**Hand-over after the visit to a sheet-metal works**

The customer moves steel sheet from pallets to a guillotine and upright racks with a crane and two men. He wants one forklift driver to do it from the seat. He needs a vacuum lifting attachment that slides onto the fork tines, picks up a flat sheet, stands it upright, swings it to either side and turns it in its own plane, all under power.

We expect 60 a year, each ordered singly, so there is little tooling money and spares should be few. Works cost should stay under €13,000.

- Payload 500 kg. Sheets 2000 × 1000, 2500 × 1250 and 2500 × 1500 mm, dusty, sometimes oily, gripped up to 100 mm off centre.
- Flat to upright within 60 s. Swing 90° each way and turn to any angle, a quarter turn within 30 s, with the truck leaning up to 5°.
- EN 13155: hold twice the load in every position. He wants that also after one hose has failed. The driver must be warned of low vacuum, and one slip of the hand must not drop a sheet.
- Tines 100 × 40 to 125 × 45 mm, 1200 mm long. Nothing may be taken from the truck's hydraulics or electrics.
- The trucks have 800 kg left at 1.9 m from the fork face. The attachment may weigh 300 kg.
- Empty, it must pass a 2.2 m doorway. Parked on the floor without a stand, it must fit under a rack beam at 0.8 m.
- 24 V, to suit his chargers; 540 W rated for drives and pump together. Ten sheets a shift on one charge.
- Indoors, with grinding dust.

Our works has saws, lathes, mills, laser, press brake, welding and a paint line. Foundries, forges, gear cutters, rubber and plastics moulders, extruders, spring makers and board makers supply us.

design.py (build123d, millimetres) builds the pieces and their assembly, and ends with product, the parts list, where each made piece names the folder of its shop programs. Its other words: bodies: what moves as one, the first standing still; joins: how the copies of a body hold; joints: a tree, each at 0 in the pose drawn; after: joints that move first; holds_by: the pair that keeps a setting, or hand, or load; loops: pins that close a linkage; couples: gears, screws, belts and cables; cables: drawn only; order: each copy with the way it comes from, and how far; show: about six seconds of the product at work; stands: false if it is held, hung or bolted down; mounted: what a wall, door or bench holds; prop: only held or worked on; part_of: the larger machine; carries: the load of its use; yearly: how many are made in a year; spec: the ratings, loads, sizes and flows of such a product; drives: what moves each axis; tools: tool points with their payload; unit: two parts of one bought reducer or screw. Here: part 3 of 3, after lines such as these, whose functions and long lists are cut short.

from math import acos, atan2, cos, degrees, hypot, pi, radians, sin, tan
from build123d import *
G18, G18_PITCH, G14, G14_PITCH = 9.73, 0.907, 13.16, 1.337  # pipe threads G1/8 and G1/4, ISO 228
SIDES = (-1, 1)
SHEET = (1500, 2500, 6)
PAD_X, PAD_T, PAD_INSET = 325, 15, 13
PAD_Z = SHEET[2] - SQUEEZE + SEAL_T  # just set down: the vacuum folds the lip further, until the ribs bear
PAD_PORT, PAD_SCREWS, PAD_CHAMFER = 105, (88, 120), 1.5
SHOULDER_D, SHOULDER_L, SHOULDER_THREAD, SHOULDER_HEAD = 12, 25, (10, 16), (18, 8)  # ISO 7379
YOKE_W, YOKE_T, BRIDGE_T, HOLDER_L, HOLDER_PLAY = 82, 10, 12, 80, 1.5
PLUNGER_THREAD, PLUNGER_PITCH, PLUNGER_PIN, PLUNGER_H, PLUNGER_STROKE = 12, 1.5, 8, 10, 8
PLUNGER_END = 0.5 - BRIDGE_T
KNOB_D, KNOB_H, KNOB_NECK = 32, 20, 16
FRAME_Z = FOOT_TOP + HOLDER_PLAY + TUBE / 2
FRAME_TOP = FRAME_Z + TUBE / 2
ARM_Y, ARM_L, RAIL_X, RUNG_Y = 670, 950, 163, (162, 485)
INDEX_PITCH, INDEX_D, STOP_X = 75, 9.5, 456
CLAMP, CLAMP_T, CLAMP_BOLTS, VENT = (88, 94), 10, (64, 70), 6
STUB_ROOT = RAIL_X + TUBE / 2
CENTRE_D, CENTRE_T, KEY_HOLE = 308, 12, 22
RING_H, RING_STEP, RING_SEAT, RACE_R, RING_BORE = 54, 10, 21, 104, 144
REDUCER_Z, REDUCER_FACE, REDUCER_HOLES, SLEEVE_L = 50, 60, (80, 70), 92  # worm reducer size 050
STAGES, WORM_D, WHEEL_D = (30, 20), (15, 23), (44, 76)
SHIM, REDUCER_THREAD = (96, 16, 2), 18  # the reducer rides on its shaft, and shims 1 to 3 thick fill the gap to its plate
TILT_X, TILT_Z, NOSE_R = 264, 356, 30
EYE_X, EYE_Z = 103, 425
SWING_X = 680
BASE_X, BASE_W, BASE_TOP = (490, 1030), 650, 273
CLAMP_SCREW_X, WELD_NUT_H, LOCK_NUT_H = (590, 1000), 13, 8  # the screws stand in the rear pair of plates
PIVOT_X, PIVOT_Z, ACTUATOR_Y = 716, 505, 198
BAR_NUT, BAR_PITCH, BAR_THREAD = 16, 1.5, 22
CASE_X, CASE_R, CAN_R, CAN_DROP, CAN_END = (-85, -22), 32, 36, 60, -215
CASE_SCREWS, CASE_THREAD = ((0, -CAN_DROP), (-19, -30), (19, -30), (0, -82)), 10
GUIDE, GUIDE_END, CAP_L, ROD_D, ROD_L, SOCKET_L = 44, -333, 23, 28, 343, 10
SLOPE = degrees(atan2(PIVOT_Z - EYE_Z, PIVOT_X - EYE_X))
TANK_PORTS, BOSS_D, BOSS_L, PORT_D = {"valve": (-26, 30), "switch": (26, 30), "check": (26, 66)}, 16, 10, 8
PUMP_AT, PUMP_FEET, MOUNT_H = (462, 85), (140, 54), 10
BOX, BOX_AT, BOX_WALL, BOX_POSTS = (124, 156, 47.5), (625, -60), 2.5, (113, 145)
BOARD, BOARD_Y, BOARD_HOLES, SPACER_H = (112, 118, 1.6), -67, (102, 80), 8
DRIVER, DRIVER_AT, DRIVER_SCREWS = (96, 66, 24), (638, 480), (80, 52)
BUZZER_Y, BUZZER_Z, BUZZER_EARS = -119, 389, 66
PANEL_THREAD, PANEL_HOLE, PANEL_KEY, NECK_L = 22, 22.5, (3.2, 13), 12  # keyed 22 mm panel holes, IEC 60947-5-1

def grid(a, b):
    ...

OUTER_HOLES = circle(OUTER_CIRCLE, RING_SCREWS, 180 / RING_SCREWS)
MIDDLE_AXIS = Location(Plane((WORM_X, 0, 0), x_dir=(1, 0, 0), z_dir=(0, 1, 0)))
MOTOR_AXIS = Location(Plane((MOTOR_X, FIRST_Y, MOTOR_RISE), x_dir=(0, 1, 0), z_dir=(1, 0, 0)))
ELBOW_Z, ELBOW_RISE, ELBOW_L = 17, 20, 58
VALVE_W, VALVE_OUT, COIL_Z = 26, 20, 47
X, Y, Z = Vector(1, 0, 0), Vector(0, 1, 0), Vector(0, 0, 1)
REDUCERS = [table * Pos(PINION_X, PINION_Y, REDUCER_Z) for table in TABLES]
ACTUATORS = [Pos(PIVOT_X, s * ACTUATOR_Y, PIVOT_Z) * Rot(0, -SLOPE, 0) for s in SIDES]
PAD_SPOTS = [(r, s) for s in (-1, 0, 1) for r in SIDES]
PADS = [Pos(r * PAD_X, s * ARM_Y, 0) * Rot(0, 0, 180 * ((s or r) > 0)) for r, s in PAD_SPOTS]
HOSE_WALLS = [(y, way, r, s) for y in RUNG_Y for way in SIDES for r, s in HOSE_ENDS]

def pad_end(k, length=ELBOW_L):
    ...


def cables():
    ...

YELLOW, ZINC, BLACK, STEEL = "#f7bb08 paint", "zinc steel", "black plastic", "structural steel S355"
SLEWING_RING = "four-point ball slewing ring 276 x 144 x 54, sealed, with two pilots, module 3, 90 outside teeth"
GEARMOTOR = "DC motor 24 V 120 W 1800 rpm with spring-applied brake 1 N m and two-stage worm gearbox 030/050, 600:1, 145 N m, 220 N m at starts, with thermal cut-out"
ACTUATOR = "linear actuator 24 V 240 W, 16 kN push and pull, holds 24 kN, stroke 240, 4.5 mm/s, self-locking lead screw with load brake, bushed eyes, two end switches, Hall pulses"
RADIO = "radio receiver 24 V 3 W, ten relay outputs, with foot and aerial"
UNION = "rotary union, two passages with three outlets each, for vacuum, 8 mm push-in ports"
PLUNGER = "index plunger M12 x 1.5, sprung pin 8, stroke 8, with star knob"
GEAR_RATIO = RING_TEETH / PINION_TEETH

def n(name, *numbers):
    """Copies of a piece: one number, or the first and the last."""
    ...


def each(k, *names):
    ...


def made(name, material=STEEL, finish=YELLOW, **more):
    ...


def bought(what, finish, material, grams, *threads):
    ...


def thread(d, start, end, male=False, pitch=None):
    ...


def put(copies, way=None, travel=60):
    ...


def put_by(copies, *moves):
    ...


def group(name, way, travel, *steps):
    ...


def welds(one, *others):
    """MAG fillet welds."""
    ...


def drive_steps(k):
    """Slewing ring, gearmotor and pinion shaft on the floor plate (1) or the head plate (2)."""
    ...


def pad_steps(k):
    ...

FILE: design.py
def actuator_parts(k):
    return each(k, "Actuator case", "Actuator eye", "Actuator tube", "Actuator cap") + n("Actuator screw", 4 * k - 3, 4 * k)


def pinion_parts(k):
    return each(k, "Pinion shaft", "Pinion", "Pinion key", "Reducer key", "Reducer output") + n("End washer", 2 * k - 1, 2 * k) + n("End screw", 2 * k - 1, 2 * k)


def table_parts(k):
    return (each(k, "Inner ring", "Pinion bush", "Reducer plate", "Worm reducer", "Motor", "Motor brake", "Pivot bar") + n("Inner ring screw", 12 * k - 11, 12 * k)
            + n("Reducer shim", 2 * k - 1, 2 * k) + n("Reducer washer", 4 * k - 3, 4 * k) + n("Reducer bolt", 4 * k - 3, 4 * k))


def every(*counted):
    return [copy for name, count in counted for copy in n(name, 1, count)]


WELDED = ("Fork pocket", "Base tie", "Deck", "Chain lug", "Limit post", "Nut plate", "Tine stop", "Floor plate", "Side plate", "Panel side plate", "Front wall", "Rear wall", "Reducer plate", "Pivot bar",
          "Head plate", "Cover post", "Cheek", "Head wall", "Centre plate", "Rail", "Rung", "Stub arm", "Rail end", "Holder foot", "Holder yoke", "Holder bridge")
NECK, STUD = thread(PANEL_THREAD, 0, -NECK_L, True, 1), thread(G18, 0, -7, True, G18_PITCH)
PAD_ARMS = ("Cross arm-1", "Cross arm-1", "Stub arm-1", "Stub arm-2", "Cross arm-2", "Cross arm-2")
SLIDE_OUT = STOP_X - KNOB_NECK / 2 - PAD_X - HOLDER_L / 2
SLIDE_IN = {"cross": RAIL_X + CLAMP[0] / 2 - PAD_X + HOLDER_L / 2, "stub": STUB_ROOT - PAD_X + (PAD_SCREWS[0] + SHOULDER_HEAD[0]) / 2}  # yoke at the clamp; screw heads at the rail
ROD_WAY = [-cos(radians(SLOPE)), 0, -sin(radians(SLOPE))]

product = {
    "name": "Fork-mounted vacuum manipulator, 500 kg, six oval pads",
    "yearly": 60,
    "part_of": "forklift truck",
    # In use it hangs on the tines. It has no legs, and is parked with the frame turned 90 degrees: the long rails then reach under the base,
    # and it stands on all six pads at any of their holes. With the rails across the tines its weight lies over the rear pads, and it must stay on the truck.
    "stands": False,
    "mounted": n("Fork pocket", 1, 2),
    "pieces": {
        **{name: piece for name in WELDED + ("Cross arm", "Clamp plate") for piece in made(name).values()},
        **made("Ring guard", "mild steel S235"), **made("Swing guard", "mild steel S235"), **made("Pinion cover", "mild steel S235"),
        **made("Tank tube", "mild steel S235", "grey paint"), **made("Tank end", "mild steel S235", "grey paint"), **made("Tank port end", "mild steel S235", "grey paint"),
        **made("Shelf", "mild steel S235", "grey paint"), **made("Switch panel", "mild steel S235"), **made("Reducer shim", "stainless steel 304", "stainless steel"),
        **made("Battery strap", "mild steel S235", ZINC), **made("Lid", "stainless steel 304", "stainless steel"), **made("Battery tray", "stainless steel 304", "stainless steel"),
        **made("Pinion", "case-hardening steel 16MnCr5", "blackened steel"), **made("Pinion shaft", "alloy steel 42CrMo4", "blackened steel"),
        **made("End washer", "steel C45", ZINC), **made("Tilt pin", "alloy steel 42CrMo4", ZINC), **made("Tilt bush", "phosphor bronze", "bronze"),
        **made("Pad plate", "aluminium 6061-T6", "#e6e9ec paint"), **made("Pad seal", "rubber NBR", "#c9d0d6 rubber"), **made("Pad spring", "spring steel", "blackened steel"),
        **made("Relay board", "FR4", "green plastic"),
        "Ring gear": bought(SLEWING_RING, "#6b625e paint", "alloy steel 42CrMo4", 7000, *[thread(10, (x, y, 0), (x, y, 26)) for x, y in OUTER_HOLES]),
        "Inner ring": bought(SLEWING_RING, "blackened steel", "alloy steel 42CrMo4", 5400),
        "Worm reducer": bought(GEARMOTOR, "aluminium", "aluminium A380", 3100, *[thread(8, (REDUCER_FACE, y, z), (REDUCER_FACE - REDUCER_THREAD, y, z)) for y, z in grid(*REDUCER_HOLES)]),
        "Reducer output": bought(GEARMOTOR, "bronze", "phosphor bronze", 1200),
        "Reducer shaft": bought(GEARMOTOR, "steel", "case-hardening steel 16MnCr5", 550),
        "Armature": bought(GEARMOTOR, "copper", "copper", 750),
        "Motor": bought(GEARMOTOR, "#1d222a paint", "mild steel S235", 1250),
        "Motor brake": bought(GEARMOTOR, "#1d222a paint", "mild steel S235", 400),
        "Pinion bush": bought("wrapped plain bearing bush ISO 3547, 35 x 39 x 15, PTFE-lined", "bronze", "phosphor bronze", 27),
        "Tilt shim": bought("shim rings DIN 988 28 x 40, a pack chosen from 1 to 4 thick", "steel", "spring steel", 14),
        "Actuator case": bought(ACTUATOR, "#2b333d paint", "aluminium A380", 3000, *[thread(5, (CASE_X[1], y, z), (CASE_X[1] - CASE_THREAD, y, z)) for y, z in CASE_SCREWS]),
        "Actuator screw": bought(ACTUATOR, ZINC, "steel C45", 2, thread(5, 0, 1 - CASE_THREAD, True)),
        "Actuator eye": bought(ACTUATOR, ZINC, "steel C45", 140),
        "Actuator tube": bought(ACTUATOR, "aluminium", "aluminium 6063-T6", 600),
        "Actuator cap": bought(ACTUATOR, BLACK, "PA6-GF30", 50),
        "Actuator rod": bought(ACTUATOR, "stainless steel", "stainless steel 304", 900),
        "Union body": bought(UNION, "aluminium", "aluminium 6061-T6", 400),
        "Union spindle": bought(UNION, "stainless steel", "stainless steel 304", 1200),
        "Receiver case": bought(RADIO, "#262d36 plastic", "PA6-GF30", 650, thread(10, 0, -14, True)),
        "Receiver cover": bought(RADIO, "#fbc936 plastic", "PA6-GF30", 150),
        "Aerial": bought(RADIO, BLACK, "TPE", 15),
        "Battery": bought("sealed lead-acid battery 12 V 20 Ah, 181 x 77 x 167, with terminal covers", BLACK, "ABS", 6000),
        "Control box": bought("sealed box IP65, 124 x 156 x 50, with split cable entries", "light grey plastic", "PC", 190, *[thread(4, (x, y, BOX[2]), (x, y, BOX[2] - 8)) for x, y in grid(*BOX_POSTS)]),
        "Box cover": bought("cover 124 x 156 for that box, with foamed-in gasket", "light grey plastic", "PC", 60),
        "Motor driver": bought("motor driver 24 V, four channels of 12 A, with ramps, current limits, brake outputs and paired running, potted", "black paint", "aluminium 6063-T6", 300,
                               *[thread(4, (x, y, 0), (x, y, 8)) for x, y in grid(*DRIVER_SCREWS)]),
        "Vacuum pump": bought("diaphragm vacuum pump 24 V 60 W, 40 L/min, -85 kPa, twin inlet", "dark grey paint", "aluminium A380", 1700),
        "Pump mount": bought("rubber mount 14 x 10, M4 stud and insert", "black rubber", "rubber NR", 6, thread(4, 0, -8, True), thread(4, MOUNT_H, MOUNT_H - 6)),
        "Check valve": bought("check valve G1/8, with swivel elbow for 6 mm hose", "brass", "brass C360", 35, STUD),
        "Release valve": bought("3/2 impulse solenoid valve G1/8, two coils 24 V 5 W, for vacuum, stays as it is without current", BLACK, "aluminium 6061-T6", 170, STUD,
                                thread(G18, (0, VALVE_W / 2, VALVE_OUT), (0, VALVE_W / 2 - 9, VALVE_OUT), False, G18_PITCH)),
        "Filter": bought("vacuum line filter G1/8, with outlets for 8 and 4 mm hose", "brass", "brass C360", 80, STUD),
        "Vacuum switch": bought("diaphragm vacuum switch G1/8, 24 V 2 A, closes at -70 and opens at -75 kPa", "brass", "brass C360", 60, STUD),
        "Vacuum gauge": bought("mechanical vacuum gauge with a 24 V contact that is closed until -65 kPa, panel clip", "dark grey plastic", "ABS", 50),
        "Buzzer": bought("buzzer 6 to 28 V 0.5 W, 95 dB", BLACK, "ABS", 25, *[thread(4, (0, s * BUZZER_EARS / 2, 0), (0, s * BUZZER_EARS / 2, -8)) for s in SIDES]),
        "Limit sensor": bought("inductive limit sensor 24 V, two-wire, normally closed, 4 mm range at its outer edge", BLACK, "PBT-GF30", 25),
        "Stop button": bought("emergency stop button 22 mm, 24 V 6 A, normally closed", "red plastic", "PA6-GF30", 60, NECK),
        "Main breaker": bought("main switch with thermal fuse 24 V 30 A, 22 mm", BLACK, "PA6-GF30", 60, NECK),
        "Charging inlet": bought("charging socket 24 V with cap and 10 A fuse, 22 mm", BLACK, "PA6-GF30", 30, NECK),
        "Battery meter": bought("battery meter 24 V 0.3 W", BLACK, "ABS", 25, NECK),
        "Ring nut": bought("ring nut M22 x 1", BLACK, "PA6-GF30", 3, thread(PANEL_THREAD, 0, 6, False, 1)),
        "Lid grommet": bought("sleeved grommet 16 x 3, for a 7 mm lead", "black rubber", "rubber EPDM", 3),
        "Lead grommet": bought("grommet 12 x 10", "black rubber", "rubber EPDM", 2),
        "Hose grommet": bought("grommet 12 x 3", "black rubber", "rubber EPDM", 1),
        "Duct grommet": bought("grommet 32 x 8", "black rubber", "rubber EPDM", 5),
        "Board spacer": bought("hexagon spacer M3 x 8, male and female", "brass", "brass C360", 2, thread(3, 0, -6, True), thread(3, SPACER_H, SPACER_H - 6)),
        "Index plunger": bought(PLUNGER, ZINC, "steel C45", 20, thread(PLUNGER_THREAD, 0, PLUNGER_END, True, PLUNGER_PITCH)),
        "Plunger knob": bought(PLUNGER, BLACK, "steel C45", 35),
        "Stop knob": bought("star knob 32 with stud M6 x 12", BLACK, "PA6-GF30", 15, thread(6, 0, -12, True)),
        "Shoulder screw": bought("shoulder screw 12 x 25, M10, class 12.9", "blackened steel", "alloy steel 42CrMo4", 45, thread(SHOULDER_THREAD[0], -SHOULDER_L, -SHOULDER_L - SHOULDER_THREAD[1], True)),
        "Seat washer": bought("shim ring DIN 988 10 x 16 x 2, hardened", "steel", "spring steel", 2),
        "Pad elbow": bought("swivel elbow G1/4 for 8 mm hose, with kink guard", "dark grey paint", "brass C360", 55, thread(G14, 0, -9, True, G14_PITCH)),
        "Hose elbow": bought("elbow for 8 mm hose", "white plastic", "acetal (POM)", 8),
        "Grease nipple": bought("grease nipple M8", ZINC, "free-cutting steel 11SMnPb30", 6, thread(8, 0, -5, True)),
        "Weld nut": bought("weld nut DIN 929 M16", YELLOW, "mild steel S235", 29, thread(16, 0, WELD_NUT_H)),
        "Arm nut": bought("weld nut DIN 929 M6", YELLOW, "mild steel S235", 2, thread(6, 0, 5)),
        "Port socket": bought("weld socket G1/8 x 10", "grey paint", "mild steel S235", 10, thread(G18, BOSS_L, 0, False, G18_PITCH)),
        "Bar nut": bought("self-locking nut DIN 985 M16 x 1.5", ZINC, "steel C45", 34, thread(BAR_NUT, 0, 16, False, BAR_PITCH)),
        "Pinion key": bought("parallel key DIN 6885 A 8 x 7 x 36", "steel", "steel C45", 15),
        "Reducer key": bought("parallel key DIN 6885 A 8 x 7 x 70", "steel", "steel C45", 30),
        **{name: {"bought": size} for name, size in {
            "Tine screw": "ISO4017 M16x45", "Inner ring screw": "ISO4762 M10x45", "Ring gear screw": "ISO4762 M10x30", "End screw": "ISO10642 M8x20", "Reducer bolt": "ISO4017 M8x30",
            "Clamp bolt": "ISO4017 M8x80", "Short screw": "ISO7380 M4x8", "Long screw": "ISO7380 M4x16", "Tank screw": "ISO4762 M6x12", "Union screw": "ISO4762 M5x16",
            "Board screw": "ISO4762 M3x6", "Bar washer": "ISO7089 M16", "Reducer washer": "ISO7089 M8", "Lock nut": "ISO4035 M16",
            "Strap screw": "ISO4762 M8x180", "Receiver nut": "ISO4032 M10"}.items()},
        "Steel sheet": {"bought": "steel sheet 2500 x 1500 x 6, the load", "finish": "#7d808b paint", "material": "mild steel S235", "prop": True},
    },
    "bodies": {
        "base": n("Fork pocket", 1, 2),
        "housing": table_parts(1) + each(1, "Floor plate", "Swing guard", "Side plate", "Panel side plate", "Front wall", "Rear wall", "Lid", "Receiver case", "Receiver cover", "Aerial", "Receiver nut", "Lid grommet", "Duct grommet", "Switch panel", "Stop button",
                                         "Main breaker", "Charging inlet", "Battery meter", "Battery tray", "Battery strap", "Shelf", "Vacuum pump", "Control box", "Box cover", "Relay board", "Motor driver", "Buzzer")
        + every(*[(name, 2) for name in ("Tilt bush", "Vacuum switch", "Vacuum gauge", "Lead grommet", "Battery", "Strap screw", "Tank tube", "Tank end", "Tank port end", "Check valve", "Release valve", "Filter", "Limit sensor", "Bar washer", "Bar nut")],
                ("Short screw", 16), ("Long screw", 10), ("Ring nut", 4), ("Port socket", 6), ("Tank screw", 4), ("Pump mount", 4), ("Board spacer", 4), ("Board screw", 4)),
        "head": table_parts(2) + each(1, "Head plate", "Ring guard", "Pinion cover", "Head wall", "Union body") + every(("Cover post", 2), ("Cheek", 2), ("Tilt pin", 2), ("Tilt shim", 2), ("Grease nipple", 2), ("Union screw", 4))
        + n("End washer", 5, 6) + n("End screw", 5, 6) + n("Bar washer", 3, 4) + n("Bar nut", 3, 4) + n("Short screw", 17, 18),
        "frame": ["Ring gear-2", "Centre plate-1", "Union spindle-1", "Steel sheet-1"] + n("Ring gear screw", 13, 24)
        + every(("Rail", 2), ("Rung", 4), ("Stub arm", 2), ("Rail end", 4), ("Cross arm", 2), ("Clamp plate", 4), ("Clamp bolt", 16), ("Hose elbow", 4), ("Hose grommet", 16), ("Arm nut", 6), ("Stop knob", 6)),
        **{f"pad {k}": each(k, "Holder foot", "Holder bridge", "Index plunger", "Pad plate", "Pad seal", "Pad elbow") + n("Holder yoke", 2 * k - 1, 2 * k)
           + [copy for name in ("Seat washer", "Pad spring", "Shoulder screw") for copy in n(name, 4 * k - 3, 4 * k)] for k in range(1, 7)},
        **{f"plunger {k}": [f"Plunger knob-{k}"] for k in range(1, 7)},
        "swing pinion": pinion_parts(1), "rotation pinion": pinion_parts(2),
        "swing worm": ["Reducer shaft-1"], "rotation worm": ["Reducer shaft-2"], "swing rotor": ["Armature-1"], "rotation rotor": ["Armature-2"],
        "left actuator": actuator_parts(1), "right actuator": actuator_parts(2), "left rod": ["Actuator rod-1"], "right rod": ["Actuator rod-2"],
    },
    "joins": [
        # Grommets are rubber and are squeezed into their holes ("snap"); a hose elbow is held by its hose and the grommet round it ("press")
        *[join for k in (1, 2) for join in (
            *welds(f"Fork pocket-{k}", "Base tie-1", "Base tie-2", "Deck-1", f"Chain lug-{k}", f"Nut plate-{k}", f"Nut plate-{k + 2}", f"Tine stop-{k}"),
            *welds(("Side plate-1", "Panel side plate-1")[k - 1], "Floor plate-1", "Front wall-1", "Rear wall-1", "Pivot bar-1"),
            *welds(f"Cheek-{k}", "Head plate-1", "Head wall-1", "Pivot bar-2"),
            *welds(f"Rail-{k}", *n("Rung", 1, 4), f"Stub arm-{k}", f"Rail end-{k}", f"Rail end-{k + 2}", "Centre plate-1"),
            *welds(f"Tank tube-{k}", f"Tank end-{k}", f"Tank port end-{k}", "Shelf-1"), *welds(f"Tank port end-{k}", *n("Port socket", 3 * k - 2, 3 * k)),
            *welds(f"Rung-{k}", "Centre plate-1"), *welds(f"Weld nut-{k}", f"Nut plate-{k}"),
            [f"Tilt bush-{k}", ("Side plate-1", "Panel side plate-1")[k - 1], "press"], [f"Lead grommet-{k}", ("Side plate-1", "Panel side plate-1")[k - 1], "snap"],
            [f"Pinion bush-{k}", ("Floor plate-1", "Head plate-1")[k - 1], "press"], [f"Vacuum gauge-{k}", "Lid-1", "clamp"])],
        *welds("Base tie-1", "Deck-1", "Limit post-1"), *welds("Floor plate-1", "Front wall-1", "Rear wall-1", "Reducer plate-1", "Swing guard-1"),
        *welds("Head plate-1", "Head wall-1", "Ring guard-1", "Reducer plate-2", *n("Cover post", 1, 2)),
        *[join for k in range(1, 7) for yoke_k in n("Holder yoke", 2 * k - 1, 2 * k) for join in welds(yoke_k, f"Holder foot-{k}", f"Holder bridge-{k}")],
        *[[f"Arm nut-{k}", arm_name, "weld"] for k, arm_name in enumerate(PAD_ARMS, 1)],
        *[[f"Pad seal-{k}", f"Pad plate-{k}", "glue"] for k in range(1, 7)],
        ["Lid grommet-1", "Lid-1", "snap"], ["Duct grommet-1", "Front wall-1", "snap"],
        *[[f"Hose grommet-{k}", f"Rung-{1 + 2 * RUNG_Y.index(y) + (s > 0)}", "snap"] for k, (y, way, r, s) in enumerate(HOSE_WALLS, 1)],
        *[[f"Hose elbow-{k}", f"Hose grommet-{k + 12}", "press"] for k in range(1, 5)],
    ],

    "joints": [
        {"name": "swing", "type": "hinge", "on": "base", "moves": "housing", "at": [SWING_X, 0, BASE_TOP + RING_H / 2], "axis": [0, 0, 1], "range": [-90, 90]},
        {"name": "tilt", "type": "hinge", "on": "housing", "moves": "head", "at": [TILT_X, 0, TILT_Z], "axis": [0, 1, 0], "range": [0, 91.5]},  # between the actuators' end switches
        {"name": "rotation", "type": "hinge", "on": "head", "moves": "frame", "at": [0, 0, FRAME_TOP + CENTRE_T + RING_H / 2], "axis": [0, 0, 1], "range": [-180, 180]},  # it turns on without end
        *[{"name": f"{axis} {part}", "type": "hinge", "on": on, "moves": f"{axis} {part}", "at": list((place * line).position), "axis": list(way)}
          for axis, on, place in zip(("swing", "rotation"), ("housing", "head"), REDUCERS) for part, line, way in (("pinion", Pos(), Z), ("worm", MIDDLE_AXIS, Y), ("rotor", MOTOR_AXIS, X))],
        *[joint for side, place in zip(("left", "right"), ACTUATORS) for joint in (
            {"name": f"{side} pivot", "type": "hinge", "on": "housing", "moves": f"{side} actuator", "at": list(place.position), "axis": [0, 1, 0]},
            {"name": f"{side} stroke", "type": "slide", "on": f"{side} actuator", "moves": f"{side} rod", "at": list((place * Pos(GUIDE_END, 0, 0)).position), "axis": ROD_WAY, "range": [-240, 0]})],
        *[joint for k, (r, s) in enumerate(PAD_SPOTS, 1) for joint in (
            {"name": f"pad {k}", "type": "slide", "on": "frame", "moves": f"pad {k}", "at": [r * PAD_X, s * ARM_Y, FRAME_Z], "axis": [r, 0, 0], "range": [SLIDE_IN["cross" if s else "stub"], SLIDE_OUT],
             "after": {f"plunger {k}": PLUNGER_STROKE}, "holds_by": [f"Plunger knob-{k}", PAD_ARMS[k - 1]]},
            {"name": f"plunger {k}", "type": "slide", "on": f"pad {k}", "moves": f"plunger {k}", "at": [r * PAD_X, s * ARM_Y, FRAME_TOP + BRIDGE_T], "axis": [0, 0, 1], "range": [0, PLUNGER_STROKE],
             "holds_by": each(k, "Plunger knob", "Index plunger")})],
    ],
    "loops": [{"between": [f"{side} rod", "head"], "at": [EYE_X, s * ACTUATOR_Y, EYE_Z], "axis": [0, 1, 0]} for side, s in zip(("left", "right"), SIDES)],
    "couples": [couple for k, axis, ratio in ((1, "swing", GEAR_RATIO), (2, "rotation", -GEAR_RATIO)) for couple in (
        {"follows": f"{axis} pinion", "drive": axis, "ratio": ratio, "between": each(k, "Pinion", "Ring gear")},
        {"follows": f"{axis} worm", "drive": f"{axis} pinion", "ratio": STAGES[1], "between": each(k, "Reducer shaft", "Reducer output"), "unit": True},
        {"follows": f"{axis} rotor", "drive": f"{axis} worm", "ratio": STAGES[0], "between": each(k, "Armature", "Reducer shaft"), "unit": True})],
    # Swing and rotation: 145 N m x 4.5 x 0.95 at 1800 rpm / 2700; the driver's current limit caps the peak. A mast leaning 5 degrees asks up to 560 N m, an upright load 100 mm off centre 490.
    # Tilt: 2 x 16 kN, at which the driver limits them, on the shortest lever, 89 mm with the pads down. There the load and friction ask 1710 N m, and 2200 with the load 100 mm forward.
    "drives": [{"joint": "swing", "by": ["Motor-1", "Armature-1"], "rated": 620, "peak": 900, "speed": 4, "brake": True},
               {"joint": "tilt", "by": ["Actuator case-1", "Actuator rod-1"], "rated": 2850, "peak": 2850, "speed": 1.5, "brake": True},
               {"joint": "rotation", "by": ["Motor-2", "Armature-2"], "rated": 620, "peak": 900, "speed": 4, "brake": True}],
    "carries": [{"on": n("Pad plate", 1, 6), "newtons": 4900}],
    "tools": [{"on": "Centre plate-1", "at": [0, 0, SHEET[2]], "payload_kg": 500}],
    # Supply: two 12 V 20 Ah batteries in series, 24 V, through the 30 A main breaker to the relay board in its sealed box, plug "battery".
    #   The fused charging socket lies straight on the batteries. The 24 V 6 A charger stays at the charging point, and like the hand transmitter is left out
    # Drive rail, 24 V, fuse F1 20 A, plug "drives": the 35 A relay K1 feeds the motor driver. K1's coil and the driver's enable input both hang on the receiver's start contact,
    #   which the transmitter's stop opens, and on the stop button, plug "stop". The driver, plug "signals", runs one axis at a time, with ramps of 1 s:
    #   swing motor and its brake, 7 A, 10 A for 1 s at most; the limit sensors lie in its two command leads, plug "limits"
    #   tilt actuators, a channel each, kept in step by their pulses, 10 A each at most; their end switches are built in
    #   rotation motor and its brake, 7 A, 10 A for 1 s at most. The brakes go on whenever the current stops.
    # Pump rail, 24 V, fuse F2 7.5 A, live at a stop: either tank's vacuum switch, plugs "switch A" and "switch B", runs the 2.5 A pump by K2, so the tanks are charged between picks too.
    # Control rail, 24 V, fuse F3 3 A: receiver, battery meter, and the 0.2 A coils of the valves, plugs "valve A" and "valve B". A pulse on "grip" opens the tanks to the pads.
    #   Release takes two buttons at once, after start and with no stop pressed: K3 switches the release coils' plus, and K4 their minus.
    # Alarm, plug "buzzer", from the control rail or the board's 9 V cell: the latching relay K5 arms it from grip to release. It then sounds until both gauges,
    #   plugs "gauge A" and "gauge B", pass -65 kPa, so that silence tells the driver to lift; and it sounds by K6 if the pump rail dies. The dials need no current.
    # Each vacuum circuit: pump, check valve, tank with its switch, valve, filter, gauge, rotary union, three pads: the outer two of one row and the middle one of the other.
    #   A pad holds 7650 N at -65 kPa, and half of that upright on dry steel. All six hold 9.4 times the load flat and 4.7 times upright;
    #   one circuit alone holds 3.1 times the load flat, where its middle pad bears half, 2.0 to 2.3 times upright and 1.7 times part tilted.
    # All screws are set with medium thread locker, but the tine screws, which get 20 N m and their lock nuts.
    "cables": cables(),
    "order": [
        put("Fork pocket-1"), put(n("Base tie", 1, 2), Y), put("Deck-1", Z), put("Fork pocket-2", Y), put(n("Chain lug", 1, 2) + ["Limit post-1"], Z),
        put_by(n("Nut plate", 1, 2), Z * 2, -X * 160), put_by(n("Nut plate", 3, 4), Z * 2, X * 80), put(n("Weld nut", 1, 2), -Z, 20), put(n("Tine stop", 1, 2), -X, 40),
        *group("housing", Z, 150, put("Floor plate-1"), put("Swing guard-1", -Z), put(["Front wall-1", "Rear wall-1", "Reducer plate-1"], Z), put("Side plate-1", -Y), put("Pivot bar-1", Y, 480), put("Panel side plate-1", Y, 100),
               put("Tilt bush-1", -Y, 20), put("Tilt bush-2", Y, 20), *drive_steps(1),
               put("Limit sensor-1", -Y), put("Limit sensor-2", Y), put(n("Long screw", 1, 4), -Z, 25), put_by(["Buzzer-1"], -X * 50, Z * 200), put(n("Long screw", 5, 6), X, 25),
               put("Lead grommet-1", -Y, 20), put("Lead grommet-2", Y, 20), put("Duct grommet-1", X, 20),
               {"group": "tanks", "steps": [
                   *[step for k in (1, 2) for step in group(f"tank {k}", X, 40, put(f"Tank tube-{k}"), put(f"Tank end-{k}", -Y, 20), put(f"Tank port end-{k}", Y, 20), put(n("Port socket", 3 * k - 2, 3 * k), Y, 20))],
                   put("Shelf-1", Z, 20), put(every(("Release valve", 2), ("Vacuum switch", 2), ("Check valve", 2)), Y, 12), put(n("Filter", 1, 2), Z, 12)]},
               put_by(["@tanks"], -X * 25, Z * 200), put(n("Tank screw", 1, 4), Z, 20), put("Motor driver-1", Z, 100), put(n("Long screw", 7, 10), Y, 25),
               put("Control box-1", Z, 100), put(n("Board spacer", 1, 4), Z, 20), put("Relay board-1", Z, 100), put(n("Board screw", 1, 4), Z, 15), put("Box cover-1", Z, 50), put(n("Short screw", 9, 12), Z, 15),
               put(n("Pump mount", 1, 4), Z, 20), put("Vacuum pump-1", Z, 200), put(n("Short screw", 5, 8), Z, 15),
               *group("panel", Y, 50, put("Switch panel-1"), put(each(1, "Stop button", "Main breaker", "Charging inlet", "Battery meter"), Y, 50), put(n("Ring nut", 1, 4), -Y, 50)), put(n("Short screw", 13, 16), Y, 15),
               put("Battery tray-1", Z, 200), put(n("Battery", 1, 2), Z, 200), put("Battery strap-1", Z, 30), put(n("Strap screw", 1, 2), Z, 200),
               *group("lid", Z, 60, put("Lid-1"), put(each(1, "Receiver case", "Receiver cover", "Aerial"), Z, 30), put("Receiver nut-1", -Z, 20), put(n("Vacuum gauge", 1, 2) + ["Lid grommet-1"], Z, 40)),
               put(n("Short screw", 1, 4), Z, 15)),
        put(n("Ring gear screw", 1, 12), -Z, 40),
        *group("head", -X, 400, put("Head plate-1"), put(["Ring guard-1"] + n("Cover post", 1, 2), -Z), put(["Head wall-1", "Reducer plate-2"], Z), put("Cheek-1", -Y), put("Pivot bar-2", Y, 480), put("Cheek-2", Y, 115), *drive_steps(2),
               put("Pinion cover-1", -Z, 30), put(n("Short screw", 17, 18), -Z, 15),
               put(["Union body-1", "Union spindle-1"], Z, 130), put(n("Union screw", 1, 4), Z, 25),
               *group("frame", -Z, 80, put("Rail-1"), put(n("Rung", 1, 4), X), put("Rail-2", X), put("Stub arm-1", -X), put("Stub arm-2", X), put(n("Rail end", 1, 2), -Y), put(n("Rail end", 3, 4), Y), put("Centre plate-1", Z),
                      put("Arm nut-3", -X, 30), put("Arm nut-4", X, 30),
                      *[put([f"Hose grommet-{k}" for k, (_, way, _, s) in enumerate(HOSE_WALLS, 1) if way * s == side], side * Y, 20) for side in SIDES],
                      put(n("Hose elbow", 1, 2), -Y, 20), put(n("Hose elbow", 3, 4), Y, 20)),
               put(n("Ring gear screw", 13, 24), -Z, 40)),
        *[step for k, s in ((1, -1), (2, 1)) for step in (
            put(f"Tilt shim-{k}", -Z, 60), put(f"Tilt pin-{k}", s * Y, 40), put(f"End washer-{k + 4}", -s * Y, 15), put(f"End screw-{k + 4}", -s * Y, 30), put(f"Grease nipple-{k}", s * Y, 15),
            put(actuator_parts(k) + [f"Actuator rod-{k}"], s * Y, 80), put([f"Bar washer-{k}", f"Bar washer-{k + 2}"], s * Y, 25), put([f"Bar nut-{k}", f"Bar nut-{k + 2}"], s * Y, 25),
            *group(f"cross arm {k}", s * Y, 60, put(f"Cross arm-{k}"), put(f"Arm nut-{4 * k - 3}", -X, 30), put(f"Arm nut-{4 * k - 2}", X, 30)),
            put(n("Clamp plate", 2 * k - 1, 2 * k), s * Y), put(n("Clamp bolt", 8 * k - 7, 8 * k), s * Y, 90))],
        *[step for k in range(1, 7) for step in (*pad_steps(k), put(each(k, "Index plunger", "Plunger knob"), Z, 20), put(f"Stop knob-{k}", Z, 25))],
        *[step for k in (1, 2) for step in group(f"tine screw {k}", -Z, 50, put(f"Tine screw-{k}"), put(f"Lock nut-{k}", Z, 40))], put("Steel sheet-1", -Z, 20),
    ],
    "show": [{"move": {"tilt": 90}, "seconds": 2}, {"move": {"swing": -60}, "seconds": 1.5}, {"move": {"rotation": 90}, "seconds": 1.5},
             {"move": {"rotation": 0, "swing": 0}, "seconds": 1.5}, {"move": {"tilt": 0}, "seconds": 1.5}],
    "spec": {"grams": 263000, "volts": 24, "watts": 540,
             "flows": [{"of": "air", "bar": 0.75, "in": list((PADS[0] * Pos(0, PAD_PORT, PAD_Z - 2)).position), "out": pad_end(0, ELBOW_L - 2)[1], "bore": 5}]},
}
